To the design office,

We buy equipment for a group of regional fire and rescue services. We are preparing a tender for a heavy-lift reconnaissance quadcopter, 150 aircraft a year over four years. Crews will use it to search, to read a fire from above and to carry rope, radios or medical packs to people they can't reach.

It must lift 6 kg, and hover for 20 minutes with 3 kg. Our workshops make the load carriers, so give us M4 threads in one level plane underneath. The camera must show a wide view, a close view and heat, and measure distance to 1,000 m. It must turn round without ever unwinding, and look straight down. We need pictures at 8 km in clear sight. Our stock of 1.4 GHz rod antennas has type N plugs, 50 ohm.

The aircraft travels complete, with battery, camera, antennas and propellers on, in a vehicle locker of 600 x 450 x 480 mm. One person lifts it out, so it may weigh 11 kg at most without load. That person makes it ready and changes the battery in gloves, without tools and without loose parts to lose in the grass. It works from -10 to 40 °C and in steady rain. It must take a touchdown at 1 m/s with full load.

Our depots do the repairs with ordinary hand tools. They must be able to take the camera off without opening the aircraft.

The tender's ceiling is 20,000 euros each, camera included. We know you as a light-alloy machining firm with no carbon lay-up shop and two fitters for final assembly. Please offer something that suits that.

Regards,
Procurement, Joint Rescue Services

---

**What the brief asks of the structure**

1. **Hover.** I budget 8.4 kg without load, but adding up the pieces gives about 9.6 kg, so I size on that. With 6 kg on board, 15.6 kg weighs 153 N. The load hangs 5 mm behind the rotors' centre and the battery further back, so I estimate 54 % on the rear pair: 0.54 x 153 / 2 = 41 N each. For control each rotor must reach 70 N, 280 N in all or 1.8 times the weight.

2. **Touchdown.** At 1 m/s the energy is 0.5 x 15.6 x 1² = 7.8 J. If each side gives about 9 mm, the force is 2 x 3.9 / 0.009, or roughly 900 N a leg.

**Four large, slow rotors**

3. **533 mm propellers.** With 3 kg the motors and electronics draw about 36 A (31 N and 0.8 N m a rotor at 3,920 rpm, 85 % efficiency assumed), or 32 A at the budgeted 8.4 kg. Twenty minutes take 12 Ah of a 15 Ah pack. Rotors of 381 mm have half the disc area and need 1.4 times the power. At about 50 A they would empty the pack in 18 minutes.

4. **Direct-drive motors.** A rotor takes 1.8 N m at 70 N, so 41 N needs 1.05 N m against 1.2 rated, and the peak of 2.2 covers full thrust. Eight rotors in coaxial pairs could survive a failed motor, but they double the motors, controllers and blades. With these parts the four extra motors and controllers alone weigh 4 x 352 g = 1.4 kg, and blades and hubs would take it past 11 kg. As drawn, a failed motor brings the aircraft down. So before release it needs a parachute that stops the rotors as it fires, works on its own power and fits the 76 mm between the roof and the locker's top and, with the fuses, the 1.4 kg left. At 1.4 kg it raises the current with 3 kg to 36 x (14.0 / 12.6)^1.5 = 42 A, or 14 Ah in twenty minutes; the height it needs to open is still to be worked out, and below that nobody may stand underneath, a limit we must still put to the buyer.

**Getting 1.24 m into a 0.6 m locker**

5. **Arms that fold level.** The front motors stand 704 mm apart, so the blade tips span 1,237 mm. Plug-in arms would be loose parts with power contacts in the rain. Hinged arms keep their cables whole. The rear arms leave the body 57 mm higher than the front ones. They fold first, through 119°, and lie along the body; the front arms fold 108° outside them. Each blade swings on its own pivot, because a rigid 533 mm propeller is longer than the 450 mm side and, turned across, would reach far past the 600 mm one.

6. **Carbon tube, 25 x 22 mm, bought cut to length.** At 70 N the front tube bends about 0.9 mm (277 mm free, 70 GPa). A 16 x 14 tube would bend over 5 mm.

**A hinge without play**

7. **The pin only guides; a collar locks.** Full thrust puts 70 x 0.289 = 20 N m on the front split. A 4 mm pin with an over-centre catch would wear loose. A threaded collar, M32 x 1.5, pulls the arm's sleeve against two lands on the root. Tightened to 5 N m it pulls about 1,450 N, which keeps the lands shut to about 15 N m; loaded hover needs about 10 at most (35 N x 0.289 m in front). Above that, the collar's close 30 mm bore bridges the split. A spring pawl stops the collar from running back. The unscrewed collar stays on the tube. At its 38 mm rim, 5 N m would take 263 N, a hard grip in gloves. So two fixed wings, milled in one with the collar, reach 36 mm from the axis, and two hands push with 5 / (2 x 0.032) = 78 N each. The wings needn't fold, since they clear the folded arms at any angle. The price is a thicker bar to cut each collar from. Undoing takes 5 - 1,450 x 0.0015 / 3.14 = 4.3 N m, with one hand busy lifting the pawl.

**A metal box inside a plastic skin**

8. **The frame carries the loads.** A load-bearing carbon shell needs the lay-up shop we lack. Two milled 6061 beams hold the arm roots in slit clamps. Two 7075 ribs, two 1.5 mm decks and two 2 mm side plates tie them into a box round the battery. The decks and side plates are laser-cut sheet, which serves the price. The PC-ABS shell keeps the weather out. Besides covers, sensors and the satellite antenna it takes the battery latch's push, through the tail cap.

9. **The battery slides in from the tail** on acetal rails. A quarter-turn latch presses it against two rubber buffers with about 55 N, and an index plunger locks the latch. The connector floats 1 mm, so the contacts don't locate 3.25 kg.

**Heat and water at the motors**

10. **One controller in each pod.** It is screwed to the aluminium floor as its heat sink. Air enters through side arches and rises into a well under the motor. Both the motor base and the pod floor drain.

**A camera that never unwinds**

11. **Pan, roll, tilt, all direct drive.** Roll and tilt cross in the head's centre, so little weight is out of balance on those two. For 180°/s in 0.2 s, pan needs about 0.001 kg m² x 16 = 0.016 N m. With the aircraft pitched 20°, the roll motor and arm behind the pan axis add about 0.1 kg x 9.81 x 0.06 m x sin 20° = 0.02, which makes 0.036 against 0.06 rated. With 3 mm of imbalance, roll needs about 0.017 of 0.06 and tilt 0.010 of 0.03. A slip ring in the pan motor's shaft makes pan endless. Tilt reaches 100° each way. Four silicone dampers carry the gimbal, with pins that catch it if one tears.

**Legs and load**

12. **Fixed legs.** Folding legs would add two joints to lock. The 22 x 20 mm tube sees 900 N x 113 mm = 102 N m at its socket, or 307 MPa. A 7075 bracket on three M5 screws takes each leg to the main rib. The price is that the legs stand in the camera's view to the side and rear.

13. **Four M4 posts**, two under the front beam and two under the main rib, all at 233 mm above ground.

**Cables**

14. Each arm has two 14 AWG supply leads and a bus lead inside the tube; the front arms add a coaxial cable. A rubber grip holds them at the root. A loose coil gives 24 mm, and a fold draws 20. The arm outlets have no fuses, since a blown fuse would drop the aircraft. But a shorted lead drops it anyway and could then burn, so each outlet needs a fuse that carries the arm's peak current and blows before the lead overheats; its rating has to be worked out.

**Making**

- Moulded: shell halves and blades. At 1,200 blades a year plus spares, tools pay. The shell's tools are harder to justify, since 600 pairs over the tender must carry them.
- Sintered nylon: covers, fairings and shrouds, which need no tools at 150 to 600 a year.
- Milled or turned: beams, ribs, roots, collars, pods, leg fittings and gimbal.
- Laser cut: decks, plates, floors, rails and lids.
- Bought: tubes, motors, controllers, battery, radio, cameras, slip ring and connectors.

**Assembly and service**

- Build the frame with its electronics, then slide it into the bonded shell from the tail.
- Build each arm on the bench. Plug in its speed controller while the pod's floor hangs 45 mm below, then shut the floor.
- Push each arm into its beam and clamp it.
- Fit the nose, covers, legs, gimbal and propellers, and last the battery and tail cap.
- To take the camera off, undo four screws under the damper plate, lower it 25 mm and unscrew one plug.

**Check against the brief**

The parachute and the arm fuses aren't in the model yet, nor in the figures below unless named there; both hold up its release.

- 6 kg load: the rear motors run at 88 % of rated torque, but at 96 % (45 N each) with a parachute of 1.4 kg; their temperature at that load is to be tested.
- Load carriers: met, four M4 threads in one plane. A load deeper than about 60 mm must keep 85 mm from the pan axis or hang on a sling. Moving it back loads the rear motors further; with 6 kg about 100 mm back they reach their rated torque, or about 30 mm back with that parachute.
- 20 minutes with 3 kg: about a fifth of the charge left by calculation, but only 6 % with a parachute of 1.4 kg. At -10 °C a cold pack loses more than that, so it must be kept warm until take-off; how warm is to be worked out, then flown.
- 11 kg: about 9.6 kg without the parachute, which is 1.2 kg over my budget; to be weighed with it.
- Locker: about 540 x 380 x 428 mm folded, which fits; to be checked again with the parachute on the roof.
- No loose parts: met, as collars, pawls and latch stay on the aircraft. No tools: by calculation two hands tighten a collar with 78 N each on its wings. Undoing it is harder, as one hand alone gives 4.3 N m, or 134 N if it pushes on one wing only; the grip in gloves is still to be tested.
- Touchdown at 1 m/s: to be drop tested. I estimate that bracket and rib yield near 1,450 N a leg. If one leg takes it all, it sees up to 900 x √2 = 1,270 N and its tube 434 MPa; we first need the tube's strength from its maker.
- Camera views, endless pan and looking down: met, with wide, zoom and thermal cameras, a slip ring, and 100° of tilt where 90° is needed. Whether the legs may show to the side and rear is a question for the buyer. The rangefinder is rated to 1,200 m; to be tested at 1,000 m.
- 8 km link: radio rated for 10 km; to be tested. Type N sockets: met.
- Rain and -10 to 40 °C: to be tested, motor temperature above all.
- Depot repair: met for everything that is screwed, and the camera comes off with the aircraft shut. Bonded pieces, such as an arm tube in its sleeve or the shell's halves, are replaced as one.
- 150 a year with two fitters: arms and gimbal are separate bench jobs; assembly time to be tested.
- 20,000 euros: not costed; parts, labour, moulds and parachute must be added up before we offer. Sheet parts, bought tubes, four rotors and parts shared between arms serve it.
- Still open: at full thrust the hinge lands part and the collar carries the arm, so its strength and wear there have to be calculated; the blades need a whirl test for strength and flutter.

design.py (build123d, millimetres) builds the pieces and their assembly, and ends with product, the parts list, where each made piece names the folder of its shop programs. Its other words: bodies: what moves as one, the first standing still; joins: how the copies of a body hold; joints: a tree, each at 0 in the pose drawn; stops: copies that meet at the end of a range; cables: drawn only; order: each copy with the way it comes from, and how far; show: about six seconds of the product at work; limbs: a latch, tab or flap that bends as part of its piece; yearly: how many are made in a year; spec: the ratings, loads, sizes and flows of such a product; drives: what moves each axis; tools: tool points with their payload; balances: it walks, flies, swims or balances. Part 1 of 5:

FILE: design.py
"""Heavy-lift reconnaissance quadcopter: folding arms, 21 inch rotors, four-sensor camera on a three-axis gimbal."""
from functools import cache
from math import asin, atan2, copysign, cos, degrees, hypot, radians, sin, sqrt, tan

from build123d import *


SIDES = (1, -1)
UP, DOWN, RIGHT, LEFT, FORE, AFT = (0, 0, 1), (0, 0, -1), (1, 0, 0), (-1, 0, 0), (0, -1, 0), (0, 1, 0)
STAND, HANG = (Align.CENTER, Align.CENTER, Align.MIN), (Align.CENTER, Align.CENTER, Align.MAX)
PITCH = {2: 0.4, 2.5: 0.45, 3: 0.5, 4: 0.7, 5: 0.8, 8: 1.25}
TAP_DRILL = {2: 1.6, 2.5: 2.05, 3: 2.5, 4: 3.3, 5: 4.2, 8: 6.8}
CLEAR = {2: 2.4, 2.5: 2.9, 3: 3.4, 4: 4.5, 5: 5.5}
SUNK_HEAD, INSERT_D, INSERT_L, CLINCH_HOLE = 6.8, 4, 4, 4.2  # for M3
LEAD_IN, BUSH_HOLE, DRILL_POINT = 0.5, 10, 0.3


def facing(x, y, z, way):
    """A place on a face, its Z pointing out of the material: where a hole starts and a screw's head bears."""
    return Location(Plane((x, y, z), z_dir=way))


def ring_of(diameter, z, way, count=4, first=45):
    return [facing(diameter / 2 * cos(radians(first + k * 360 / count)), diameter / 2 * sin(radians(first + k * 360 / count)), z, way) for k in range(count)]


def sunk(places, depth):
    return [place * Pos(0, 0, -depth) for place in places]


def within(frames, places):
    return [frame * place for frame in frames for place in places]


# ---- Fuselage skin: stations are (y, half width, belly, roof)
HALF, WALL, COVER_WALL, CORNER = 68, 1.9, 1.5, 24
DRAFT = tan(radians(0.75))  # the shell is moulded in two halves that draw sideways
LAP_W, LAP_T, LAP_GAP, LAPS = 3, 0.9, 0.1, [(-91, -75, 390, 410), (88, 154, 225, 245)]  # tongues of the right half in rebates of the left, in roof and belly
LIP_W, LIP_T, SEAL_T, SEAL_GAP, LIP_END = 6, 1.4, 1.5, 1, 153  # the shell's lip under the top cover, and the foam on it
NOSE_Y, TAIL_Y, END_Y = -141, 160, 190
NOSE_ROWS = [(NOSE_Y, 66.5, 262, 392), (-137, 67.2, 254.5, 395.5), (-130, 67.8, 248, 398.5)]
BODY_ROWS = [(-120, HALF, 244.5, 400.5), (-80, HALF, 243, 403), (-40, HALF, 240.3, 404), (0, HALF, 237.5, 404),
             (40, HALF, 234.7, 402), (80, HALF, 232, 398.5), (120, HALF, 231.5, 394), (TAIL_Y, HALF, 233, 388)]
TAIL_ROWS = [BODY_ROWS[-1], (172, 67, 235, 385.5), (183, 64.5, 239, 381.5), (END_Y, 61, 245, 376)]
SEAM = [(-70, 391), (27, 391), (TAIL_Y, 373)]  # the top cover's edge, (y, z)
HATCH = [(-104, 388), (-98, 353), (-28, 351), (-12, 388)]  # (y, z), on the left side only
HATCH_BACK, SIDE_PAD, WEIR_H, WEIR_T = 64, 61.5, 1.5, 1.2
HATCH_WAY = [(-96, 382, 4), (-92.5, 358.5, 4), (-38, 357.5, 4), (-38, 382, 4)]
HATCH_SCREW = [facing(-66, -26, 372, LEFT)]
PAD_Y, PAD_SIZE, PAD_TOP, PAD_RIB = 41, (30, 38), 420, 3
NOSE_SEAM_W, NOSE_SEAM_DEPTH = 0.6, 0.4
LUG_AT, LUG_SIZE, LUG_TOP = (48, 58), (7, 26), 404
SCREW_SEAT, TAB_X, TAB_T = 66.5, 63.3, 8  # a side screw's head bears at the first, what it holds begins at the second
COVER_TAB_X, COVER_SCREWS = 55, [facing(s * SCREW_SEAT, 83, 375.5, (s, 0, 0)) for s in SIDES]
TAIL_SCREWS = [facing(s * SCREW_SEAT, TAIL_Y - 9, z, (s, 0, 0)) for s in SIDES for z in (262, 360)]
BELLY = Location((0, 0, 235.6), (-4, 0, 0))
BELLY_HALF, BELLY_FROM, BELLY_TO, BELLY_T = 42, -72, 84, 1
BELLY_SCREWS = [facing(s * 35, y, 0, DOWN) for s in SIDES for y in (-64, 76)]
BELLY_BOSS, BELLY_BOSS_W = INSERT_L, 9
GNSS_Y, GNSS_Z, GNSS_BASE, GNSS_BASE_H, RADOME, RADOME_H = -115, 403, 42, 5, 34, 20
GNSS_LUG, GNSS_LUG_W = [(-1, -3), (-1, 0), (0.3, 0), (0.5, 4), (2.2, 4), (2.4, -3)], 6  # beside the antenna's base: (x, z) from the base's edge
GNSS_WALL, GNSS_SPIGOT, GNSS_SPIGOT_L = 2.5, 13.6, 3
GNSS_SCREWS = ring_of(24, -GNSS_WALL, DOWN, 2, 0)

# ---- Nose
RIM_T, MOUTH, MOUTH_Z, MOUTH_R = 4, (120, 116), 328, 17
WINDOW_FLOOR, PANEL_FLOOR, BROW_Z = -138, -127, 349
EYE_Z, EYE_X, WINDOW_T = 366, 41.5, 2
PANEL_Z, PANEL_BASE, PANEL_FACE, PANEL_RISE = 303.5, (118, 65), (90, 56), 12
PILOT_D, SENSOR_D, SENSOR_NOSE = 14, 7, 5
SENSORS = ([facing(s * EYE_X, WINDOW_FLOOR + 2, EYE_Z, FORE) for s in SIDES]
           + [facing(s * SIDE_PAD, -24, 342, (s, 0, 0)) for s in SIDES]
           + [facing(0, END_Y - SENSOR_NOSE, 354, AFT)])

# ---- Frame: two arm beams and two ribs round the battery, tied into a box by two decks and two side plates
DECK_T, SIDE_T, LOWER_Z, UPPER_Z = 1.5, 2, 249, 319
DECK_FROM, DECK_TO, LOWER_HALF, FRAME_HALF = -121, 158, 44, TAB_X - SIDE_T
RIB_YS, RIB_T, RIB_FLOOR, RIB_POST, RIB_POST_T, RIB_SHOULDER, RIB_FLAT = (0, 118), 20, 11, 8, 8, 26, 44
RIB_WIDE, RIB_SLOT = (72, 36), (32, 5)  # the main rib's floor where it carries the legs' moment, and a slot along its neutral axis
REAR_RIB_T, REAR_RIB_FLOOR = 6, 8
RIB_Z = LOWER_Z - RIB_FLOOR
RAIL_X, RAIL_W, RAIL_T, RAIL_FROM, RAIL_SINK = 22, 12, 3, -44, 0.4
PAYLOAD_Z, PAYLOAD_POST, FRONT_PAYLOAD_POST, PAYLOAD_STUD, PAYLOAD_LUG = 233, 10, 30, 6, 9  # the payload hangs on four M4 threads in one level plane
PAYLOAD_POSTS = [facing(s * 22, 22, PAYLOAD_Z + PAYLOAD_POST, DOWN) for s in SIDES]  # under the main rib
FRONT_PAYLOAD_POSTS = [facing(s * 48, -66, PAYLOAD_Z + FRONT_PAYLOAD_POST, DOWN) for s in SIDES]  # under the front beam
WEB_T, WEB_HALF, FOOT_HALF, BOSS_HALF, JAW_HALF, SPIGOT_D, SPIGOT_L = 6, 40.5, 31.5, 16, 22, 26, 22
FRONT_WEB_Y, REAR_WEB_Y, FRONT_BOSS_Z, REAR_BEAM_H = -103, 118, (PAYLOAD_Z + FRONT_PAYLOAD_POST, 298), 37.5
BEAM_FLOOR_SCREWS = [facing(s * 26, FRONT_WEB_Y, LOWER_Z, DOWN) for s in SIDES]
REAR_BEAM_SCREWS = [facing(x, REAR_WEB_Y, UPPER_Z, DOWN) for x in (-33, -12, 12, 33)]
DECK_SCREWS = [facing(s * x, y, UPPER_Z + DECK_T, UP) for x, y in ((36, FRONT_WEB_Y), *((FRAME_HALF - RIB_POST / 2, y) for y in RIB_YS)) for s in SIDES]
RAIL_SCREWS = [facing(s * RAIL_X, y, LOWER_Z + DECK_T + RAIL_T - RAIL_SINK, UP) for y in RIB_YS for s in SIDES]
FLANK_Z = 285
FLANK_SCREWS = [facing(s * SCREW_SEAT, y, FLANK_Z, (s, 0, 0)) for s in SIDES for y in RIB_YS]
FLANGE_END, FLANGE_YS, FLANGE_THREAD, RIB_SIDE_ZS = 46, (30, 42), 7.2, (272, 304)  # a beam's flange for a side plate, measured from its web
FLANGE_HOLES = [(FRONT_WEB_Y + y, z) for y in FLANGE_YS for z in (272, 294)] + [(REAR_WEB_Y - y, z) for y in FLANGE_YS for z in (326, 346)]
SIDE_HOLES = [(y, z) for y in RIB_YS for z in RIB_SIDE_ZS]
FLANGE_SCREWS, SIDE_SCREWS = ([facing(s * TAB_X, y, z, (s, 0, 0)) for y, z in holes for s in SIDES] for holes in (FLANGE_HOLES, SIDE_HOLES))
BEZEL_SCREWS = [facing(s * 36, FRONT_WEB_Y + WEB_T / 2, 305, AFT) for s in SIDES]  # reached through the battery's bay, outboard of all leads
BEZEL_INSERTS = sunk(BEZEL_SCREWS, WEB_T)
STRIP, STRIP_RAMP, STRIP_YS = (90, 9, 2.4), 3, (11, 125.5)  # they keep the battery off the upper deck's screws

# ---- Battery and boards
BATTERY, BATTERY_Y, BATTERY_Z = (106, 240, 62.5), END_Y - 240, LOWER_Z + DECK_T + RAIL_T
NOSE_TAPER = (3.5, 9)  # leads the pack past the ribs and the strips
STOP_Y, STOP_T, STOP_Z = FRONT_WEB_Y + FLANGE_END, 2.5, 283.5  # a plate across the front beam's flanges
STOP_SCREWS = [facing(s * (FRAME_HALF - 4), STOP_Y + STOP_T, STOP_Z, AFT) for s in SIDES]
BUFFER, BUFFERS = (10, 5), [facing(s * 44, STOP_Y + STOP_T, STOP_Z, AFT) for s in SIDES]  # the latch squeezes them by 0.5, about 55 N together
SOCKET_SIZE, SOCKET_Z, TONGUE_SIZE, SOCKET_FLOAT = (32, 14, 26), 272, (28, 8), 1
GROMMET_HOLE, GROMMET_D, GROMMET_T, FLOAT_SHOULDER = 6, 9, 1.5, 4
SOCKET_FACE = STOP_Y - GROMMET_T
SOCKET_EARS = [facing(s * 21.5, STOP_Y, SOCKET_Z + t * 6, FORE) for t in SIDES for s in SIDES]
LATCH = Location(Plane((0, END_Y, 331), x_dir=LEFT, z_dir=AFT))
LATCH_T, LATCH_R, LATCH_TONGUE, LATCH_LEVER, LATCH_HALF, LATCH_SEAT, LATCH_PIVOT, LATCH_PEG_D = 5.5, 13, 26, 32, 7, 11, 5, 5
RAMP_END, RAMP_RISE, RAMP_FROM = -1, 2.8, -6  # under the tongue's leading side
PLUNGER, PLUNGER_D, PLUNGER_PITCH, PLUNGER_PIN, PLUNGER_TRAVEL = Pos(LATCH_LEVER, 0, LATCH_T), 8, 0.75, 4, 5.5
DECK_TOP = UPPER_Z + DECK_T
POWER_Y, POWER_SIZE, POWER_T, POWER_Z = -26, (104, 68), 2, UPPER_Z + 8
POWER_HOLES = [(s * 22, t * 28) for t in SIDES for s in SIDES]
BATTERY_PADS, TERMINAL_D, TERMINAL_H, TERMINAL_HOLE = [(s * 10, -26) for s in SIDES], 11, 6, 7.1  # two M5 terminals, plus on the right
LUG_T, LUG_BARREL, LUG_Y, LUG_END, CONTACT_WASHER_T = 1.6, (13, 7.5), -67, 316.5, 1.2  # a lug's barrel hangs down before the board
CABLE_SLOT, CABLE_SLOT_Y, TRIM_T, TRIM_W = (100, 24, 8), -72, 1.2, 3  # every lead that passes the upper deck goes through this opening, which a rubber trim lines
ARM_PLUGS = [(s * 45, t * 18) for t in (-1, 1) for s in SIDES]
BUS_PLUGS = [(s * 34.5, t * 18) for t in (-1, 1) for s in SIDES]
CONTROLLER_PLUG, GIMBAL_PLUG, COMPUTER_PLUG, RADIO_PLUG = (-35.5, 0), (36, 0), (5, 29), (-5, 29)
TRAY_Z, TRAY_T, FOAM_T, PILOT_BOX = POWER_Z + POWER_T + 25, 1.5, 3, (40, 46, 16)
RADIO_Y, RADIO = FRONT_WEB_Y, (56, 34, 14)
RADIO_SCREWS = [facing(s * 22, RADIO_Y + s * 12, UPPER_Z, DOWN) for s in SIDES]
COMPUTER_Y, COMPUTER = 46, (72, 50, 12)
COMPUTER_SCREWS = [facing(s * 20, COMPUTER_Y + s * 18, UPPER_Z, DOWN) for s in SIDES]
SINK_BASE, SINK_H, SINK_HALF, FIN_GAP, FIN_PITCH, FAN_SIZE, FAN_T, FAN_PITCH, FAN_THREAD = 3, 12, 20, 3, 5, 40, 10, 32, 7.5
SINK_SCREWS = [facing(s * 29, t * 16, SINK_BASE, UP) for t in SIDES for s in SIDES]
FAN_SCREWS = [facing(s * FAN_PITCH / 2, s * FAN_PITCH / 2, SINK_H + FAN_T, UP) for s in SIDES]

# ---- Arms: X runs outward from where the arm's axis leaves the fuselage's side
FRONT_ARM = dict(y=-104, z=281, sweep=-37, rise=1.5, split=67, reach=356, fold=108)
REAR_ARM = dict(y=115, z=338, sweep=29, rise=-4, split=70, reach=309, fold=119)  # folded, it lies along the fuselage, inside the front arm
TUBE_D, TUBE_BORE = 25, 22
ROOT_D, ROOT_BORE, ROOT_SEAT, NECK_D, NECK_BORE, NECK_L = 28, 22, -88, 32, 12, 14  # from the split
WAIST_D, WAIST_FROM, WAIST_TO, WAIST_RAMP = 25, ROOT_SEAT + 3, -52, 3.5
CLOSE_D, GUIDE_L = 30, 5  # the collar's close bore bridges the split, on the root's guide and the sleeve's head
THREAD_D, THREAD_PITCH, THREAD_TO, RELIEF_W = NECK_D, 1.5, -GUIDE_L, 3  # the lock collar's, on the root's neck
LAND_Z, LAND_H = 11, 0.3  # the sleeve butts only on two lands, above and below
HINGE_X, HINGE_Y, KNUCKLE_R, HINGE_PIN, HINGE_PIN_L, TONGUE_T, FORK_DEPTH = -4, 9.5, 4, 4, 18, 6, 12
HEAD_D, HEAD_L, PLUG_L, SLEEVE_BORE, SLEEVE_WAY = CLOSE_D - 0.1, 12, 35, 19, 11
COLLAR_D, COLLAR_FROM, COLLAR_TO, COLLAR_TRAVEL, FLUTES, FLUTE_R, FLUTE_DEPTH = 38, -17, 17, 33, 30, 3.2, 0.6
RING_GROOVE, RING_GROOVE_W, RING_X = 27.4, 2, COLLAR_TO - 2
NOTCHES, NOTCH_W, NOTCH_L = 24, 2.5, 3.3  # in the collar's rim, for the pawl
WING_R, WING_W, WING_XS, WING_ANGLE, WING_BAND, WING_BLEND = 36, 6, (1, 9), 45, COLLAR_D + 0.4, 4.2  # two wings on the collar, for gloved hands
PAWL_T, PAWL_HALF, PAWL_EAR, PAWL_BEND_X, PAWL_BEND, PAWL_R, PAWL_TIP = 0.5, 5.5, 7, COLLAR_FROM - 0.4, 45, 2, 2  # its tooth
KEY_D, KEY_L, KEY_AT = 3, 6, 2.5  # a pin in a notch clocks each end of the arm and leg tubes
PINCH_XS, PINCH_Y, PINCH_L, SLIT = (ROOT_SEAT - 5.5, ROOT_SEAT - SPIGOT_L + 5.5), 17.5, 25, 1.2  # two M4 screws across a slit clamp each root in its beam
SET_L, DOG_D, DOG_L = 6, 2.5, 2  # a dog-point screw clocks the root and locks it in
FAIRING_END, FAIRING_SEAT, FAIRING_XS = COLLAR_FROM - 0.6, 19, (-46, -27)
FAIRING_SCREWS = {s: [facing(x, 0, s * FAIRING_SEAT, (0, 0, s)) for x in FAIRING_XS] for s in SIDES}

# ---- Motor pods: the origin is where the motor's axis crosses the tube's
POD_R, POD_TOP, POD_FLOOR, FLOOR_T, POD_END, TUBE_END = 36.5, 23.6, -12, 1.5, -82, -46
BOX_END, BOX_HALF, BOX_WALL, FLANK_WALL, MOTOR_Z, MOTOR_DECK = 26, 24, 2.5, 1.5, 21, 3
CLAMP_XS, CLAMP_Y, CLAMP_BOSS, CLAMP_WAIST, CLAMP_GAP, CLAMP_LOW, SADDLE_TOP, SADDLE_SHOULDER = (-76.5, -54), 15.8, 3.5, 15.5, 0.5, -15, 15, 9
SADDLE_HALF, CLAMP_END, CLAMP_WEB = CLAMP_Y + CLAMP_BOSS, TUBE_END - 1, 4
CLAMP_SCREWS = [facing(x, s * CLAMP_Y, CLAMP_LOW, DOWN) for x in CLAMP_XS for s in SIDES]
FLOOR_Z = POD_FLOOR - FLOOR_T
FLOOR_SCREWS = [facing(x, s * y, FLOOR_Z, DOWN) for x, y in ((-42, 20), (21, 19)) for s in SIDES]
SHROUD_SCREWS = [facing(30.5, s * 12.5, FLOOR_Z, DOWN) for s in SIDES]
ROOF_Z, ROOF_THREAD = MOTOR_Z + 1.5, 5.5
ROOF_SCREWS = [facing(screw.position.X, screw.position.Y, ROOF_Z, UP) for screw in FLOOR_SCREWS[:2]]  # hold the shroud's inner end down on the pod
WELL_D, INLET_Z = 68, 13.5  # the motor draws its air from the arches through this well, and through the gap under its bell
ESC_X, ESC, ESC_BLOCK = 3, (40, 28, 13), (12, 9, 8.5)  # the block on its top holds the phase sockets
ESC_SCREWS = [facing(ESC_X + s * 14, s * 9, FLOOR_Z, DOWN) for s in SIDES]
AERIAL_X, AERIAL_HOLE = -31, 16  # type N bulkhead socket, 5/8-24
LAMP_Z, LAMP_BOARD, LAMP_T, LENS_HALF, LENS_H = 5, (20, 12), 1.6, 14, 10
MOTOR_D, MOTOR_H, MOTOR_PCD, HUB_PCD, SHAFT_D = 72, 27, 32, 23, 10
MOTOR_SCREWS = ring_of(MOTOR_PCD, MOTOR_Z - MOTOR_DECK, DOWN)
LEAD_X, PHASE_D, PHASE_RING = -25, 3.4, 4.6
PHASE_HOLES = ring_of(PHASE_RING, 0, DOWN, 3, 0)
LOOP_TURN, LOOP_Z, LOOP_END, LOOP_YS = 38, 4, 14, (16.5, -9.5)  # the phase leads lie in a loop over the speed controller
DRAIN_D = 3

# ---- Propellers: 21 x 8 inch; each gives 29 N at 3,800 rpm and 70 N at 5,900 rpm, for 1.8 N m
PIVOT_X, PIVOT_D, HUB_T, HUB_GAP, CAP_T, POST_D, WASHER_T, HUB_END = 22, 5, 5.5, 9.5, 2.5, 5.4, 0.5, 29
EYE_R, EYE_BUSH = 10.5, 9  # a brass bush is moulded into each blade's eye
CORE_XS, CORE_Y, CORE_W, CORE_DEPTH, CORE_DRAFT = (8, 14.5), 5, 6, 3.5, 3  # two pockets core the shank out from below
SPRING_T, PIVOT_THREAD = 0.5, 5  # a wave spring under each blade, as fitted
EYE_T, HUB_Z = HUB_GAP - 2 * WASHER_T - SPRING_T, MOTOR_Z + MOTOR_H
HUB_SCREWS = ring_of(HUB_PCD, HUB_T + HUB_GAP + CAP_T, UP)
SHANK_L = 13
# stations from the pivot: (x, leading edge, trailing edge, thickness, angle, lift of the chord)
BLADE_ROWS = [(26, 11, -13, 4.5, 13, 0.5), (42, 17, -24, 4.5, 22, 1), (62, 20, -29, 4.5, 21.5, 1), (90, 20, -29, 4.3, 16.5, 1), (125, 19, -27.5, 3.8, 13, 1.5),
              (160, 16.5, -25, 3.1, 10.5, 2), (195, 13, -21.5, 2.4, 9, 2.5), (225, 8, -17.5, 1.7, 8, 3), (244.5, -2, -13, 1.2, 7, 3.5)]
TRAIL_LAND = 0.9  # the thinnest trailing edge that fills
ROTOR_ANGLES = (250, 104, 272, 77)
BLADE_SWINGS = (0, 0, 0, -9, 0, 0, 0, 0)

# ---- Landing gear
SKID_X, SKID_D, SKID_BORE, SKID_L, SKID_CAP_D, SKID_CAP_L = 202, 24, 22, 334, 28, 13
SKID_Z = SKID_CAP_D / 2
LEG_D, LEG_BORE, LEG_LEAN, LEG_FROM, LEG_SEAT = 22, 20, 30, 14, 264  # along the leg, from the skid's axis
SOCKET_D, SOCKET_L, SOCKET_FLOOR, EAR_X, EAR_HALF = 29, 38, 4, 19.5, 7
SLIT_FROM, SOCKET_SEAT, SOCKET_SEAT_D = LEG_D / 2 - 1.5, 2, 6
SOCKET_MOUTH, SOCKET_BOLTS = [facing(0, 0, -SOCKET_L, DOWN)], ring_of(12, -SOCKET_FLOOR, DOWN)
SOCKET_CLAMPS = [facing(15.7, -EAR_HALF, z, FORE) for z in (-31, -15)]
BRACKET_T, BRACKET_FROM, BRACKET_RISE, BRACKET_SEAT, BRACKET_FOOT = 26, 23, 13, 31, 12
BRACKET_HOLES = [(28, 8), (28, -8), (38.5, 0)]  # M5
TEE_H, TEE_L, TEE_D, TEE_BORE, TEE_BOSS, TEE_BAND, TEE_BAND_H = 42, 38, 27.6, SKID_D + 0.2, 26, 1, 7
TEE_EAR_X, TEE_EAR_HALF, TEE_SPINE_X = -19.5, 5.5, 16
TEE_CLAMPS = [facing(-15.5, 1 - TEE_EAR_HALF, z, FORE) for z in (21, 31)]

# ---- Gimbal: the origin is the centre of the camera head
GIMBAL = Pos(0, FRONT_WEB_Y, 112.5)
COLUMN_D, COLUMN_Z, COLUMN_FLANGE, FLANGE_T = 46, 110, (46, 51), 3.5
COLUMN_H = LOWER_Z - GIMBAL.position.Z - COLUMN_Z
COLUMN_ROOF, COLUMN_BORE, COLUMN_WAY_D = 2, COLUMN_D - 3, 15  # the column is open below, and holds the plug and the slack of the gimbal's lead
COLUMN_SCREWS = ring_of(34, COLUMN_H - COLUMN_ROOF, DOWN)
POST_XY, POST_L, POST_OD = [(s * 19.5, t * 22) for t in SIDES for s in SIDES], 28, 4.5
DAMPER_XY, DAMPER_HOLE, DAMPER_GAP, PLATE_T = [(s * 29, t * 25) for t in SIDES for s in SIDES], 6, 7, 2
FIXED_Z = COLUMN_Z - POST_L - PLATE_T
FLOAT_Z = FIXED_Z - DAMPER_GAP - PLATE_T
PAN_D, PAN_H, PAN_FLANGE, PAN_HUB = 38, 23.5, 48, 32
PAN_CUP_SCREWS = ring_of(43, PLATE_T, UP, first=0)
BIG_MOTOR = dict(d=35, h=15, bore=8, m=2.5, base=25, rotor=24)  # pan and roll
SMALL_MOTOR = dict(d=28, h=11, bore=3, m=2, base=20, rotor=10)  # tilt
PAN_TOP = FLOAT_Z + PLATE_T + PAN_H
PAN_FACE = PAN_TOP - 2 - BIG_MOTOR["h"]
SLIP_D, SLIP_L, SLIP_SPINDLE, BOOT_H = 7.9, 16, 4.5, 6  # a slip ring in the pan motor's shaft
ROLL_RANGE, TILT_RANGE, OVERRUN = 50, 100, 2  # hard stops stand just beyond the controller's ranges
HUB_LOW, CRANK_HALF, ROLL_D, ROLL_FACE, ROLL_END = 61.5, 7.5, 39, 51.5, 77
CRANK_FROM, CRANK_TO, CRANK_WAY_Y = -14, 23, 1.5  # where the crank's lower face, its upper face and the cables' way in it leave the hub's underside
CRANK_SLOPE, CRANK_WAY_D, LEG_Y = 18, 7, 64
YOKE_IN, YOKE_OUT, YOKE_FRONT, YOKE_HALF, TILT_D, TILT_OUT, IDLER_D = 34.5, 46.5, 41, 12, 40, 49, 33
YOKE_WALL, MOTOR_WALL, CHANNEL_END, TILT_BORE, IDLER_ROOM, LID_T = 1.2, 2.5, 20, 37, (28, 5), 1
HEAD, HEAD_R, FACE_T, HEAD_SIDE, HEAD_WALL, HEAD_BACK = (66, 55, 59), 7, 8, 2.5, 1.5, 1.5
HEAD_SCREW_XZ = [(s * 26.5, t * 23.5) for t in SIDES for s in SIDES]
PIVOT_HOLE, PIVOT_BEVEL, BEARING_X = 15, 0.3, 36
CUP_D, CUP_L, CUP_BORE = 22, 5.5, 18.99  # seat of a 6800 bearing, bonded in the yoke while the tilt motor holds it in line
# on the head's face: centre (x, z), the window's width, height and corner radius, and the lens barrel behind it
WIDE = dict(at=(-17, 15), window=(21, 21, 10.5), barrel=11)
ZOOM = dict(at=(15.5, 14.5), window=(26, 23, 4), barrel=18)  # its window is round on the inner side
THERMAL = dict(at=(-15.5, -12.5), window=(26, 26, 13), barrel=18)
RANGER = dict(at=(15.5, -14.5), window=(30, 20, 3), barrel=10)
GLASS_T, RECESS, GLASS_SEAT, GLASS_RIM, WINDOW_BEVEL = 1, 1.2, 2.8, 3, 0.5
SURROUND, SURROUND_AT, SURROUND_DEPTH = (32.5, 26.5, 5), (-1.75, 0), 0.4  # a shallow step round the zoom's window
FACE_PLATE, FACE_RIM = 3, 2.5  # the face is pocketed from behind between the lenses


def arm_frame(arm, side):
    return Pos(side * HALF, arm["y"], arm["z"]) * Rot(0, 0, 90 - side * (90 - arm["sweep"])) * Rot(0, -arm["rise"], 0)


ARM_NAMES = ("front right", "front left", "rear right", "rear left")
ARM_LIST = [(arm, side) for arm in (FRONT_ARM, REAR_ARM) for side in SIDES]
HANDS = (1, -1, -1, 1)  # 1: the arm folds, and its rotor turns, anticlockwise seen from above
SPLITS = [arm_frame(arm, side) * Pos(arm["split"], 0, 0) for arm, side in ARM_LIST]
HINGES = [split * Rot(90 - 90 * hand, 0, 0) for split, hand in zip(SPLITS, HANDS)]
PODS = [arm_frame(arm, side) * Pos(arm["reach"], 0, 0) for arm, side in ARM_LIST]
KEY_SIDES = (-1, -1, 1, 1)  # the front roots' screws are reached from below, the rear ones' from above
SET_SCREWS = [split * facing(PINCH_XS[1], 0, s * (SPIGOT_D / 2 - DOG_L + SET_L), (0, 0, s)) for split, s in zip(SPLITS, KEY_SIDES)]
PINCH_SCREWS = [facing(*tuple((split * Pos(x, -hand * PINCH_Y, 0)).position)[:2], DECK_TOP + REAR_BEAM_H if s > 0 else FRONT_BOSS_Z[0], (0, 0, s))
                for split, hand, s in zip(SPLITS, HANDS, KEY_SIDES) for x in PINCH_XS]
HUBS = [pod * Pos(0, 0, HUB_Z) * Rot(0, 0, angle) for pod, angle in zip(PODS, ROTOR_ANGLES)]
PIVOTS = within(HUBS, [Rot(0, 0, turn) * Pos(PIVOT_X, 0, HUB_T) for turn in (0, 180)])
BLADES = [pivot * Pos(0, 0, SPRING_T + WASHER_T + EYE_T / 2) * Rot(0, 0, swing) for pivot, swing in zip(PIVOTS, BLADE_SWINGS)]
GEARS = [Rot(0, 0, turn) for turn in (0, 180)]
LEGS = [gear * Pos(SKID_X, 0, SKID_Z) * Rot(0, -LEG_LEAN, 0) for gear in GEARS]
LEG_SEATS = [leg * Pos(0, 0, LEG_SEAT) for leg in LEGS]
PAN_MOTOR = facing(0, 0, PAN_TOP - 2, DOWN)
ROLL_MOTOR = facing(0, ROLL_FACE + BIG_MOTOR["h"], 0, FORE)
TILT_MOTOR = facing(-HEAD[0] / 2 - SMALL_MOTOR["h"], 0, 0, RIGHT)


def stator_screws(motor, wall):
    return ring_of(motor["base"], -wall, DOWN)


def rotor_screws(motor, wall):
    return ring_of(motor["rotor"], motor["h"] + wall, UP)


# ---------------------------------------------------------------- features that many pieces share
def drill(places, d, depth, start=0):
    with Locations(*sunk(places, start)):
        Cylinder(d / 2, depth - start, align=HANG, mode=Mode.SUBTRACT)


def blind_way(places, d, depth, start=0):
    """A drilled way, which ends in the drill's point."""
    drill(places, d, depth, start)
    with Locations(*sunk(places, depth)):
        Cone(0, d / 2, DRILL_POINT * d, align=HANG, mode=Mode.SUBTRACT)


def tap(places, m, depth):
    """A blind thread, with the tap drill three pitches deeper."""
    drill(places, m, depth)
    drill(places, TAP_DRILL[m], depth + 3 * PITCH[m])


def countersink(places, depth, d=SUNK_HEAD):
    drill(places, CLEAR[3], depth)
    with Locations(*places):
        Cone(0, d / 2, d / 2, align=HANG, mode=Mode.SUBTRACT)


def lead_in(places, d, size=LEAD_IN, beyond=0):
    """A bevel at the mouth of a bore."""
    with Locations(*sunk(places, size)):
        Cone(d / 2, d / 2 + size + beyond, size + beyond, align=STAND, mode=Mode.SUBTRACT)


def boss(places, d, depth, start=0):
    with Locations(*sunk(places, start)):
        Cylinder(d / 2, depth - start, align=HANG)


def block(x0, x1, y0, y1, z0, z1, mode=Mode.ADD):
    with Locations(((x0 + x1) / 2, (y0 + y1) / 2, (z0 + z1) / 2)):
        Box(abs(x1 - x0), abs(y1 - y0), abs(z1 - z0), mode=mode)


def outline(points, plane=Plane.XY):
    """A sketch through corners (u, v) or (u, v, radius)."""
    with BuildSketch(plane) as sketch:
        Polygon(*[p[:2] for p in points], align=None)
        for p in points:
            if len(p) > 2:
                fillet(sketch.vertices().sort_by_distance((*p[:2], 0))[0], p[2])
    return sketch.sketch


def both_halves(points):
    """The corners of one half, and the same mirrored across the second axis."""
    return points + [(-p[0], *p[1:]) for p in points[::-1]]


def both_flanks(points):
    return points + [(p[0], -p[1], *p[2:]) for p in points[::-1]]


def prism(points, plane, start, end, mode=Mode.ADD):
    extrude(outline(points, plane.offset(start)), end - start, dir=plane.z_dir, mode=mode)


def turned(profile, axis=Axis.Z, mode=Mode.ADD):
    """Revolves a profile of (diameter, length) corners."""
    points = [(d / 2, at) if axis == Axis.Z else (at, d / 2) for d, at in profile]
    revolve(outline(points, Plane.XZ), axis, mode=mode)


def plan(places):
    return [(place.position.X, place.position.Y) for place in places]


def across(y):
    """The cross section at y, drawn in x and z."""
    return Plane.XZ.offset(-y)


def station(rows, k, wall=0):
    """The skin's section, or that of the room inside a wall. Roof and belly fall away from the middle by the mould's draft."""
    (y, half, low, high), a, b = rows[k], rows[max(k - 1, 0)], rows[min(k + 1, len(rows) - 1)]
    side, under, over = (wall * hypot(1, (b[i] - a[i]) / (b[0] - a[0])) for i in (1, 2, 3))
    x, floor, roof = half - side, low + under, high - over
    flank = [(x, floor + DRAFT * x, CORNER - wall), (x, roof - DRAFT * x, CORNER - wall)]
    return outline([(0, floor), *flank, (0, roof), *[(-u, v, r) for u, v, r in flank[::-1]]], across(y))


def hull(rows, wall, first, last):
    with BuildPart() as body:
        loft([station(rows, k, wall) for k in range(first, last + 1)])
    return body.part


@cache
def skin(wall=0):
    rows = NOSE_ROWS + BODY_ROWS
    return hull(rows, wall, 0, len(NOSE_ROWS)) + hull(rows, wall, len(NOSE_ROWS), len(rows) - 1)


def over_seam(inset=0, end=TAIL_Y + 10):
    """All above and behind the top cover's edge. It narrows toward the middle by the mould's draft."""
    (y0, z0), (y1, z1), (y2, z2) = SEAM

    def side_view(x):
        d = inset + DRAFT * (HALF - abs(x))
        return outline([(y0 + d, z0 + d), (y1, z1 + d), (end, z1 + d + (end - y1) * (z2 - z1) / (y2 - y1)), (end, 440), (y0 + d, 440)], Plane.YZ.offset(x))

    with BuildPart() as room:
        loft([side_view(x) for x in (-HALF - 1, 0, HALF + 1)], ruled=True)
    return room.part


def hatch_way(grow, x):
    with BuildSketch(Plane.YZ.offset(x)) as sketch:
        add(outline(HATCH_WAY))
        if grow:
            offset(amount=grow)
    return sketch.sketch


def hatch_shape(inset, x):
    with BuildSketch(Plane.YZ.offset(x)) as sketch:
        Polygon(*HATCH, align=None)
        fillet(sketch.vertices(), 7)
        if inset:
            offset(amount=-inset)
    return sketch.sketch


# ---------------------------------------------------------------- fuselage skin
GNSS = Pos(0, GNSS_Y, GNSS_Z)
SHELL_SCREWS = FLANK_SCREWS + COVER_SCREWS + TAIL_SCREWS
HATCH_INSERT, COVER_INSERTS, TAIL_INSERTS = sunk(HATCH_SCREW, 2), sunk(COVER_SCREWS, SCREW_SEAT - COVER_TAB_X), sunk(TAIL_SCREWS, SCREW_SEAT - TAB_X)
GNSS_HOLES, BELLY_INSERTS = within([GNSS], GNSS_SCREWS), within([BELLY], sunk(BELLY_SCREWS, BELLY_T))
KEY_HOLE_D, PINCH_WAY_D, POST_WAY_D = 5, 7.6, 9
LIP_FACE = COVER_WALL + SEAL_GAP
# drilled after moulding, as (places, diameter, depth): for the antenna's screws, the belly's inserts, the front payload posts and the front roots' screws
SHELL_HOLES = [([facing(x, y, GNSS_Z, UP) for x, y in plan(GNSS_HOLES)], CLEAR[3], 5), (BELLY_INSERTS, INSERT_D, 6), (sunk(FRONT_PAYLOAD_POSTS, -25), POST_WAY_D, 15),
               (sunk(SET_SCREWS[:2], -25), KEY_HOLE_D, 15), (sunk(PINCH_SCREWS[:4], -25), PINCH_WAY_D, 15)]


def on_side(side, places):
    return [place for place in places if side * place.position.X > 0]


def flared(side, x, y0, y1, *corner):
    """Half an opening or pad across the shell's split, seen from above: it widens toward the split, for the mould."""
    return [(-side, y0 - DRAFT * (x + 1)), (side * x, y0, *corner), (side * x, y1, *corner), (-side, y1 + DRAFT * (x + 1))]


def belly_pad(side):
    return flared(side, BELLY_HALF, BELLY_FROM, BELLY_TO, 8)


def laps(grow):
    """The inner half of the wall, where the halves overlap."""
    with BuildPart() as strips:
        for y0, y1, z0, z1 in LAPS:
            block(-LAP_W - grow, 1, y0 - grow, y1 + grow, z0, z1)
        add(skin(WALL - LAP_T - grow), mode=Mode.INTERSECT)
    return strips.part


@cache
def shell_outside(side):
    """All that lies within one half's outer face."""
    rows = NOSE_ROWS + BODY_ROWS
    with BuildPart() as outside:
        add(skin())
        extrude(station(rows, len(NOSE_ROWS), -2) - station(rows, len(NOSE_ROWS), NOSE_SEAM_DEPTH), NOSE_SEAM_W, dir=AFT, mode=Mode.SUBTRACT)  # the seam round the nose
        add(over_seam() - skin(LIP_FACE), mode=Mode.SUBTRACT)  # the top cover's place, and the lip that runs in under it
        add(over_seam(LIP_W) - skin(LIP_FACE + LIP_T), mode=Mode.SUBTRACT)
        boss([GNSS], GNSS_BASE, 8)
        prism([(GNSS_BASE / 2 + x, GNSS_Z + z) for x, z in GNSS_LUG], Plane.XZ, -GNSS_Y - GNSS_LUG_W / 2, -GNSS_Y + GNSS_LUG_W / 2)
        prism(belly_pad(side), Plane(BELLY), BELLY_T, BELLY_T + 3)
        block(0, -side * 2 * HALF, NOSE_Y - 1, TAIL_Y + 1, 220, 420, Mode.SUBTRACT)
        drill(on_side(side, SHELL_SCREWS), 6.6, 0, -5)
        if side < 0:
            extrude(hatch_shape(0, -HATCH_BACK), 5, dir=LEFT, taper=-3, mode=Mode.SUBTRACT)
            extrude(hatch_way(WEIR_T, -HATCH_BACK), WEIR_H, dir=LEFT)  # a weir that keeps rain from the way behind the hatch
    return outside.part


@cache
def moulded_shell(side):
    with BuildPart() as pads:  # all that stands in from the wall
        add(over_seam(-WALL, LIP_END) - skin(LIP_FACE + LIP_T))
        boss(on_side(side, SHELL_SCREWS), 10, SCREW_SEAT - TAB_X, -1)
        with Locations(*on_side(side, COVER_INSERTS)):
            Cone(4, 4.3, SCREW_SEAT - COVER_TAB_X, align=STAND)
        with Locations(*on_side(side, SENSORS[2:4])):
            Cone(5.6, 5.9, 6, align=STAND)
        for x, y in plan(on_side(side, BELLY_SCREWS)):  # an insert's pad runs out into the corner, so that the core draws
            with BuildSketch(BELLY * facing(x - side * BELLY_BOSS_W / 2, y, BELLY_T, (side, 0, 0))):
                Rectangle(2 * BELLY_BOSS, BELLY_BOSS_W)
            extrude(amount=BELLY_HALF, taper=-1)
        if side < 0:
            extrude(hatch_shape(-WALL, -SIDE_PAD), 7, dir=LEFT, taper=-3)
            boss(HATCH_INSERT, 8, 5)
    with BuildPart() as dome:  # under the antenna's seat
        boss([GNSS], GNSS_BASE - 2 * WALL, 12)
        prism([(-25, GNSS_Z), (25, GNSS_Z), *[(x, GNSS_Z - GNSS_WALL + DRAFT * (15 - abs(x))) for x in (25, 0, -25)]], Plane.XZ, 80, 150, Mode.SUBTRACT)
    with BuildPart() as shell:
        add(shell_outside(side))
        add(laps(0 if side > 0 else LAP_GAP), mode=Mode.ADD if side > 0 else Mode.SUBTRACT)
        add(skin(WALL) - pads.part + dome.part, mode=Mode.SUBTRACT)
        prism(flared(side, HALF + 1, NOSE_Y - 5, NOSE_Y + 0.1), Plane.XY, 220, 420, Mode.SUBTRACT)  # the rims
        prism(flared(side, HALF + 1, TAIL_Y - 0.1, TAIL_Y + 5), Plane.XY, 220, 420, Mode.SUBTRACT)
        # the belly's air opening, and ways for the main rib, the leg bracket, the gimbal's column and the antenna's cable
        prism(flared(side, 29, BELLY_FROM + 12, BELLY_TO - 12, 5), Plane(BELLY), 0, 8, Mode.SUBTRACT)
        prism(flared(side, HALF + 1, -BRACKET_T / 2 - 0.4, BRACKET_T / 2 + 0.4), Plane.XY, 225, 263, Mode.SUBTRACT)
        prism(flared(side, RIB_WIDE[0] / 2 + 0.5, -RIB_WIDE[1] / 2 - 0.4, RIB_WIDE[1] / 2 + 0.4), Plane.XY, 225, LOWER_Z, Mode.SUBTRACT)
        drill([facing(0, FRONT_WEB_Y, 235, DOWN)], COLUMN_D + 0.8, 20)
        drill([GNSS], GNSS_SPIGOT + 0.4, 10)
        with BuildSketch(Plane.YZ.offset(side * HALF)):  # for the arm roots, under the fairings
            with Locations(*[(arm["y"] - WALL / 2 * tan(radians(arm["sweep"])), arm["z"]) for arm in (FRONT_ARM, REAR_ARM)]):
                Ellipse(19.2, 14.8)
        extrude(amount=4, both=True, mode=Mode.SUBTRACT)
        drill(on_side(side, SENSORS[2:4]), SENSOR_D + 0.3, 0, -10)
        drill(on_side(side, SHELL_SCREWS), CLEAR[3], SCREW_SEAT - COVER_TAB_X)
        if side < 0:
            extrude(hatch_way(0, -HATCH_BACK - WEIR_H), 6, dir=RIGHT, taper=-2, mode=Mode.SUBTRACT)
            drill(HATCH_INSERT, INSERT_D, 5)
    return shell.part


def shell_half(side):
    with BuildPart() as shell:
        add(moulded_shell(side))
        for places, d, depth in SHELL_HOLES:
            drill(on_side(side, places), d, depth)
    return shell.part


def make_right_shell():
    return shell_half(1)


def make_left_shell():
    return shell_half(-1)


def make_cover_seal():
    with BuildPart() as seal:
        add(over_seam(1.5, LIP_END))
        add(over_seam(LIP_W - 0.5), mode=Mode.SUBTRACT)
        add(skin(LIP_FACE - SEAL_T), mode=Mode.INTERSECT)
        add(skin(LIP_FACE), mode=Mode.SUBTRACT)
    return seal.part


def tabs(screws, y0, y1, z0, z1, out=TAB_X, face=TAB_X):
    """A block behind each side screw; y and z are measured from the screw."""
    for x, y, z in (screw.position for screw in screws):
        block(copysign(face - TAB_T, x), copysign(out, x), y + y0, y + y1, z + z0, z + z1)


def make_top_cover():
    with BuildPart() as pads:
        tabs(COVER_SCREWS, -5, 5, 5, 30, COVER_TAB_X, COVER_TAB_X)
        block(-PAD_SIZE[0] / 2, PAD_SIZE[0] / 2, PAD_Y - PAD_SIZE[1] / 2, PAD_Y + PAD_SIZE[1] / 2, 397, 410)
    with BuildPart() as cover:
        add(skin())
        with BuildSketch(Plane.XY.offset(PAD_TOP)):
            with Locations((0, PAD_Y)):
                RectangleRounded(*PAD_SIZE, 4)
        extrude(amount=-22)
        with BuildSketch(Plane.XY.offset(LUG_TOP)):
            with Locations(*[(s * LUG_AT[0], LUG_AT[1]) for s in SIDES]):
                RectangleRounded(*LUG_SIZE, 3)
        extrude(amount=-9)
        chamfer(cover.faces().filter_by(Plane.XY).filter_by(lambda f: f.center().Z > LUG_TOP - 0.1).edges(), 1)
        with BuildSketch(Plane.XY.offset(PAD_TOP - 2.5)):  # ribs on the pad's front and back
            with Locations((0, PAD_Y)):
                with GridLocations(PAD_RIB, PAD_SIZE[1], 7, 2):
                    Rectangle(1.2, 1.2)
        extrude(amount=-13, mode=Mode.SUBTRACT)
        add(skin(COVER_WALL) - pads.part, mode=Mode.SUBTRACT)
        add(over_seam(0.2), mode=Mode.INTERSECT)
        tabs(COVER_SCREWS, -5, 5, -4.5, 10.5, COVER_TAB_X, COVER_TAB_X)
        hook = SEAM[0][0] + LIP_W + DRAFT * HALF  # a tongue hooks under the shell's lip
        prism([(hook - 4, 397), (hook - 4, 398.4), (hook - 2, 399), (hook + 1, 399), (hook + 1, 402.7), (hook + 8, 402.7), (hook + 4, 397)], Plane.YZ, -20, 20)
        with BuildSketch(Plane.XY.offset(PAD_TOP - 2)):  # the compass's room
            with Locations((0, PAD_Y)):
                RectangleRounded(PAD_SIZE[0] - 4, PAD_SIZE[1] - 4, 2)
        extrude(amount=-25, mode=Mode.SUBTRACT)
        drill(COVER_INSERTS, INSERT_D, INSERT_L)
        drill(COVER_INSERTS, CLEAR[3], TAB_T)
    return cover.part


def battery_shape(grow, y):
    with BuildSketch(across(y)) as sketch:
        with Locations((0, BATTERY_Z + BATTERY[2] / 2)):
            RectangleRounded(BATTERY[0] + 2 * grow, BATTERY[2] + 2 * grow, 5 + grow)
    return sketch.sketch


LOUVRE_X, LOUVRE_ZS, LOUVRE_H, LOUVRE_WALL = (17, 50), range(324, 364, 7), 4, 4
LATCH_PEGS = [Pos(LATCH_LEVER, -LATCH_HALF - LATCH_PEG_D / 2), Pos(-LATCH_HALF - LATCH_PEG_D / 2, LATCH_LEVER)]


def make_tail_cap():
    last, catch = len(TAIL_ROWS) - 1, [LATCH * Pos(LATCH_LEVER, 0)]
    with BuildPart() as pads:
        block(-HALF, HALF, END_Y - WALL, END_Y + 1, 230, 400)
        extrude(battery_shape(2.5, TAIL_Y + 6), 30, dir=AFT)
        tabs(TAIL_SCREWS, 8, 19, -5, 5, HALF)
        block(-LATCH_R, LATCH_R, END_Y - LATCH_SEAT, END_Y, BATTERY_Z + BATTERY[2], LATCH.position.Z + LATCH_R)  # carries the latch
        boss(catch, 10, PLUNGER_TRAVEL + 2)
        block(LOUVRE_X[0] - 2, LOUVRE_X[1] + 2, END_Y - LOUVRE_WALL, END_Y, BATTERY_Z + BATTERY[2], LOUVRE_ZS[-1] + LOUVRE_H + LOUVRE_WALL + 2)
        with Locations(SENSORS[4]):
            Box(18, 22, SENSOR_NOSE, align=STAND)
    with BuildPart() as lap:  # runs in under the cover and the shell
        extrude(station(TAIL_ROWS, 0, WALL + 0.4), TAIL_Y - LIP_END - 2, dir=FORE)
        extrude(station(TAIL_ROWS, 0, WALL - 0.5), 2, dir=AFT)
        extrude(station(TAIL_ROWS, 0, WALL + 0.4 + LIP_T), 8, both=True, mode=Mode.SUBTRACT)
        block(-HALF, HALF, LIP_END, END_Y, 220, TAIL_SCREWS[1].position.Z + 7, Mode.SUBTRACT)
    with BuildPart() as cap:
        add(hull(TAIL_ROWS, 0, 0, last))
        add(hull(TAIL_ROWS, WALL, 0, last) - pads.part, mode=Mode.SUBTRACT)
        add(lap.part)
        extrude(battery_shape(0.5, TAIL_Y), 40, dir=AFT, mode=Mode.SUBTRACT)
        for z in LOUVRE_ZS:  # the air leaves downward, so that no rain falls in
            prism([(END_Y, z), (END_Y, z + LOUVRE_H), (END_Y - LOUVRE_WALL, z + LOUVRE_H + LOUVRE_WALL), (END_Y - LOUVRE_WALL, z + LOUVRE_WALL)], Plane.YZ, *LOUVRE_X, Mode.SUBTRACT)
        tabs(TAIL_SCREWS, -5, 12, -5, 5)
        drill(TAIL_INSERTS, INSERT_D, INSERT_L)
        drill(TAIL_INSERTS, CLEAR[3], TAB_T)
        drill(SENSORS[4:], SENSOR_D + 0.3, 0, -10)
        drill([LATCH], LATCH_PIVOT + 0.2, LATCH_SEAT)
        drill(catch, PLUNGER_PIN + 0.3, PLUNGER_TRAVEL + 2)
        lead_in(catch, PLUNGER_PIN + 0.3)
        boss(within([LATCH], LATCH_PEGS), LATCH_PEG_D, 1, -4)  # they stop the latch at both ends
    return cap.part


RAMP = [(-LATCH_R - 1, -1), (-LATCH_R - 1, RAMP_RISE), (RAMP_END, 0), (RAMP_END, -1)]


def latch_plan():
    with BuildSketch() as sketch:
        Circle(LATCH_R)
        add(outline([(-LATCH_R, 0), (-LATCH_R, -LATCH_TONGUE, 4), (LATCH_HALF, -LATCH_TONGUE, 4), (LATCH_HALF, 0)]))
        SlotCenterPoint((LATCH_LEVER / 2, 0), (LATCH_LEVER, 0), 2 * LATCH_HALF)
        fillet(sketch.vertices().filter_by(lambda v: v.X > 1 and abs(hypot(v.X, v.Y) - LATCH_R) < 0.01), 3.2)
    return sketch.sketch

def make_latch():
    with BuildPart() as latch:
        extrude(latch_plan(), LATCH_T, dir=UP)
        prism(RAMP, Plane.XZ, -RAMP_FROM, LATCH_TONGUE, Mode.SUBTRACT)  # pushes the battery home against its buffers
        drill([Pos(0, 0, LATCH_T)], LATCH_PIVOT + 0.05, LATCH_T)
        drill([PLUNGER], PLUNGER_D, LATCH_T)
    return latch.part


def make_hatch():
    with BuildPart() as hatch:
        extrude(hatch_shape(0.3, -HATCH_BACK), 5, dir=LEFT)
        add(skin(), mode=Mode.INTERSECT)
        extrude(hatch_way(WEIR_T + 0.3, -HATCH_BACK), WEIR_H + 0.3, dir=LEFT, mode=Mode.SUBTRACT)
        with BuildSketch(Plane(HATCH_SCREW[0].position, x_dir=UP, z_dir=LEFT)):  # finger groove round the screw
            with Locations((2, 0)):
                SlotOverall(16, 7)
        extrude(amount=3, mode=Mode.SUBTRACT)
        drill(HATCH_SCREW, CLEAR[3], 3)
    return hatch.part


def make_belly_plate():
    notch, waist = BRACKET_T / 2 + 0.8, BRACKET_FROM - 0.8
    with BuildPart() as plate:
        prism(both_halves([(BELLY_HALF, BELLY_FROM, 8), (BELLY_HALF, -notch, 1), (waist, -notch, 1), (waist, notch, 1), (BELLY_HALF, notch, 1), (BELLY_HALF, BELLY_TO, 8)]),
              Plane.XY, 0, BELLY_T)
        with BuildSketch():
            with Locations((0, -38), (0, 46)):
                with GridLocations(11, 0, 5, 1):
                    SlotOverall(32, 3, rotation=90)
            with Locations(*plan(PAYLOAD_POSTS)):
                Circle(POST_WAY_D / 2 + 0.5)
        extrude(amount=BELLY_T, mode=Mode.SUBTRACT)
        drill(BELLY_SCREWS, CLEAR[3], BELLY_T)
    return plate.part


def mouth_shape(grow, y):
    with BuildSketch(across(y)) as sketch:
        with Locations((0, MOUTH_Z)):
            RectangleRounded(MOUTH[0] + 2 * grow, MOUTH[1] + 2 * grow, MOUTH_R + grow)
    return sketch.sketch


def make_nose_bezel():
    front, chin = NOSE_Y - RIM_T, MOUTH_Z - MOUTH[1] / 2
    with BuildPart() as recess:
        extrude(mouth_shape(0, front - 1), PANEL_FLOOR - front + 1, dir=AFT)
        block(-HALF, HALF, WINDOW_FLOOR, PANEL_FLOOR, BROW_Z, 400, Mode.SUBTRACT)
        block(-HALF, HALF, front + 1.5, WINDOW_FLOOR, BROW_Z, BROW_Z + 3, Mode.SUBTRACT)  # sill under the window
        prism(both_halves([(44, chin - 1), (38, chin + 4.5, 2)]), Plane.XZ, -front - 4, -front, Mode.SUBTRACT)  # raised lip
    with BuildPart() as bezel:
        extrude(station(NOSE_ROWS, 0), RIM_T, dir=FORE)
        fillet(bezel.edges().group_by(Axis.Y)[0], 2.5)
        extrude(station(NOSE_ROWS, 0, WALL + 0.2), 4, dir=AFT)  # spigot that centres the shell
        extrude(mouth_shape(1.6, NOSE_Y), PANEL_FLOOR + 2 - NOSE_Y, dir=AFT)
        add(recess.part, mode=Mode.SUBTRACT)
        block(-HALF, HALF, WINDOW_FLOOR + 2, PANEL_FLOOR + 3, BROW_Z + 2, 400, Mode.SUBTRACT)
        with BuildSketch(across(PANEL_FLOOR)):  # open behind the nose panel
            with Locations((0, PANEL_Z)):
                RectangleRounded(60, 50, 6)
        extrude(amount=3, both=True, mode=Mode.SUBTRACT)
        boss(BEZEL_INSERTS, 9, FRONT_WEB_Y - WEB_T / 2 - PANEL_FLOOR)
        drill(BEZEL_INSERTS, INSERT_D, INSERT_L)
        drill(BEZEL_INSERTS, CLEAR[3], 2 * INSERT_L)
        with BuildSketch(Plane.XY.offset(BROW_Z)):  # air inlet under the sill
            with Locations((0, (WINDOW_FLOOR + PANEL_FLOOR) / 2 + 1.5)):
                with GridLocations(27, 0, 4, 1):
                    SlotOverall(23, 6)
        extrude(amount=3, mode=Mode.SUBTRACT)
        drill(SENSORS[:2], SENSOR_D + 0.3, 0, -3)
        drill([facing(0, WINDOW_FLOOR, EYE_Z, FORE)], PILOT_D + 0.3, 3)
    return bezel.part


def make_nose_panel():
    with BuildPart() as panel:
        for wall, mode in ((0, Mode.ADD), (1.8, Mode.SUBTRACT)):
            for (w, h), z, r in ((PANEL_BASE, 0, 16), (PANEL_FACE, PANEL_RISE - wall, 9)):
                with BuildSketch(Plane.XY.offset(z)):
                    RectangleRounded(w - 3 * wall, h - 2.4 * wall, r - wall)
            loft(mode=mode)
            if not wall:
                fillet(panel.edges().group_by(Axis.Z)[-1], 4)
    return panel.part


def make_nose_window():
    top, low = MOUTH_Z + MOUTH[1] / 2 - 1.5 - EYE_Z, BROW_Z + 3.5 - EYE_Z
    with BuildPart() as window:
        prism(both_halves([(MOUTH[0] / 2 - 1.5, low, 2), (MOUTH[0] / 2 - 1.5, top, MOUTH_R - 1.5)]), Plane.XY, 0, WINDOW_T)
        with BuildSketch():
            Circle(8.5)
            with Locations(*[(s * EYE_X, 0) for s in SIDES]):
                SlotOverall(11, 8, rotation=90)
        extrude(amount=WINDOW_T, mode=Mode.SUBTRACT)
    return window.part


GNSS_STUD = 8
GNSS_OUTSIDE = [(GNSS_BASE - 3, GNSS_BASE_H), (GNSS_BASE, GNSS_BASE_H - 1.5), (GNSS_BASE, 0), (GNSS_SPIGOT, 0), (GNSS_SPIGOT, LEAD_IN - GNSS_SPIGOT_L),
                (GNSS_SPIGOT - 2 * LEAD_IN, -GNSS_SPIGOT_L)]


def make_antenna_base():
    with BuildPart() as base:
        turned([(GNSS_STUD, -GNSS_SPIGOT_L), (GNSS_STUD, GNSS_BASE_H), *GNSS_OUTSIDE])  # M8 for the antenna's hollow stud
        drill(sunk(GNSS_SCREWS, GNSS_WALL), 3, GNSS_BASE_H)
    return base.part


# ---------------------------------------------------------------- frame
COLUMN_NUTS = [facing(x, y + FRONT_WEB_Y, LOWER_Z + DECK_T, UP) for x, y in plan(COLUMN_SCREWS)]
GIMBAL_WAY, GIMBAL_SOCKET_D = (0, FRONT_WEB_Y + 12.5), 8  # a 12-pole M8 x 1 socket to IEC 61076-2-104


def make_lower_deck():
    with BuildPart() as deck:
        with BuildSketch():
            add(outline(both_halves([(LOWER_HALF, DECK_FROM, 12), (LOWER_HALF, DECK_TO, 6)])))
            for y, width, length in ((-47, 66, 58), (35, 70, 42), (83, 70, 42), (141, 70, 18)):
                with Locations((0, y)):
                    RectangleRounded(width, length, 6, mode=Mode.SUBTRACT)
            with Locations(*plan(sunk(SET_SCREWS[:2], -13))):
                Circle(KEY_HOLE_D / 2, mode=Mode.SUBTRACT)
            with Locations(*plan(PINCH_SCREWS[:4])):
                Circle(PINCH_WAY_D / 2, mode=Mode.SUBTRACT)
            with Locations(GIMBAL_WAY):
                Circle(GIMBAL_SOCKET_D / 2 + 0.1, mode=Mode.SUBTRACT)
            with Locations(*plan(BEAM_FLOOR_SCREWS + RAIL_SCREWS)):
                Circle(CLEAR[3] / 2, mode=Mode.SUBTRACT)
            with Locations(*plan(COLUMN_NUTS)):
                Circle(CLINCH_HOLE / 2, mode=Mode.SUBTRACT)
        extrude(amount=DECK_T)
    return deck.part


POWER_POSTS = [Pos(x, POWER_Y + y, UPPER_Z) for x, y in POWER_HOLES]


def make_upper_deck():
    with BuildPart() as deck:
        with BuildSketch():
            add(outline(both_halves([(46, DECK_FROM, 6), (FRAME_HALF - 0.3, -90, 20), (FRAME_HALF - 0.3, 130, 4)])))
            with Locations((0, CABLE_SLOT_Y)):
                RectangleRounded(*CABLE_SLOT, mode=Mode.SUBTRACT)
            for y, width, length in ((RADIO_Y, 32, 24), (POWER_Y, 104, 42), (COMPUTER_Y, 28, 60), (96, 92, 26)):
                with Locations((0, y)):
                    RectangleRounded(width, length, 7, mode=Mode.SUBTRACT)
            with Locations(*[(s * 41, COMPUTER_Y) for s in SIDES]):
                RectangleRounded(26, 62, 7, mode=Mode.SUBTRACT)
            with Locations(*plan(DECK_SCREWS + REAR_BEAM_SCREWS + RADIO_SCREWS + COMPUTER_SCREWS)):
                Circle(CLEAR[3] / 2, mode=Mode.SUBTRACT)
            with Locations(*plan(POWER_POSTS)):
                Circle(CLINCH_HOLE / 2, mode=Mode.SUBTRACT)
        extrude(amount=DECK_T)
    return deck.part


def make_side_plate():
    """A truss that carries the arms' thrust from both beams to the ribs; drawn in y and z."""
    front, rear, low = FRONT_WEB_Y + 25, REAR_WEB_Y - 25, 266
    with BuildPart() as plate:
        prism([(front, low, 3), (RIB_YS[1] + 6, low, 3), (RIB_YS[1] + 6, 312, 3), (rear, 319, 4), (rear, 351, 3), (70, 351, 10), (front, 301, 3)], Plane.XY, 0, SIDE_T)
        for window in ([(-53, 274), (-14, 274), (-53, 302)], [(-44, 304), (-7, 317), (-7, 277)], [(7, 279), (7, 321), (61, 339)], [(13, 274), (68, 274), (68, 335)],
                       [(76, 274), (111, 274), (111, 305), (76, 314)]):
            prism([(*corner, 3.5) for corner in window], Plane.XY, 0, SIDE_T, Mode.SUBTRACT)
        drill([facing(y, z, SIDE_T, UP) for y, z in SIDE_HOLES + [(y, FLANK_Z) for y in RIB_YS]], CLEAR[3], SIDE_T)
        drill([facing(y, z, SIDE_T, UP) for y, z in FLANGE_HOLES], 4.2, SIDE_T)
    return plate.part


def beam_plan(arm, web_y):
    """A beam seen from above: the web, and at each end the boss that takes an arm root, with its clamp's jaws on one side and its flange for a side plate on the other."""
    c, s = cos(radians(arm["sweep"])), sin(radians(arm["sweep"]))
    out, face = (1 if s > 0 else -1), arm["split"] + ROOT_SEAT + 1.2

    def corner(along, aside):
        return HALF + along * c - aside * out * s, arm["y"] + along * s + aside * out * c

    inner_y, outer_y, heel, toe = web_y - out * WEB_T / 2, web_y + out * WEB_T / 2, corner(face - SPIGOT_L - 1.2, -BOSS_HALF), corner(face, JAW_HALF)
    root, neck = (heel[0] - (inner_y - heel[1]) * s / c, inner_y), (toe[0] + (outer_y - toe[1]) * c / s, outer_y)
    flange = [(FRAME_HALF, toe[1] - (FRAME_HALF - toe[0]) * c / s, 1.5), (FRAME_HALF, web_y - out * FLANGE_END, 1.5), (FRAME_HALF - 8, web_y - out * FLANGE_END, 3)]
    half = [(*neck, 8.5), (*toe, 2), *flange, (*heel, 3), (*root, 8.5)]
    return both_halves([(p[0], p[1] - web_y, *p[2:]) for p in half])


SOCKET_DEPTH, SEAT_D, SEAT_BEVEL, BEAM_THREAD, PINCH_THREAD, WINDOW_REACH = SPIGOT_L + 3, ROOT_D + 1, 0.3, 7.5, PINCH_L + 1.2, 8
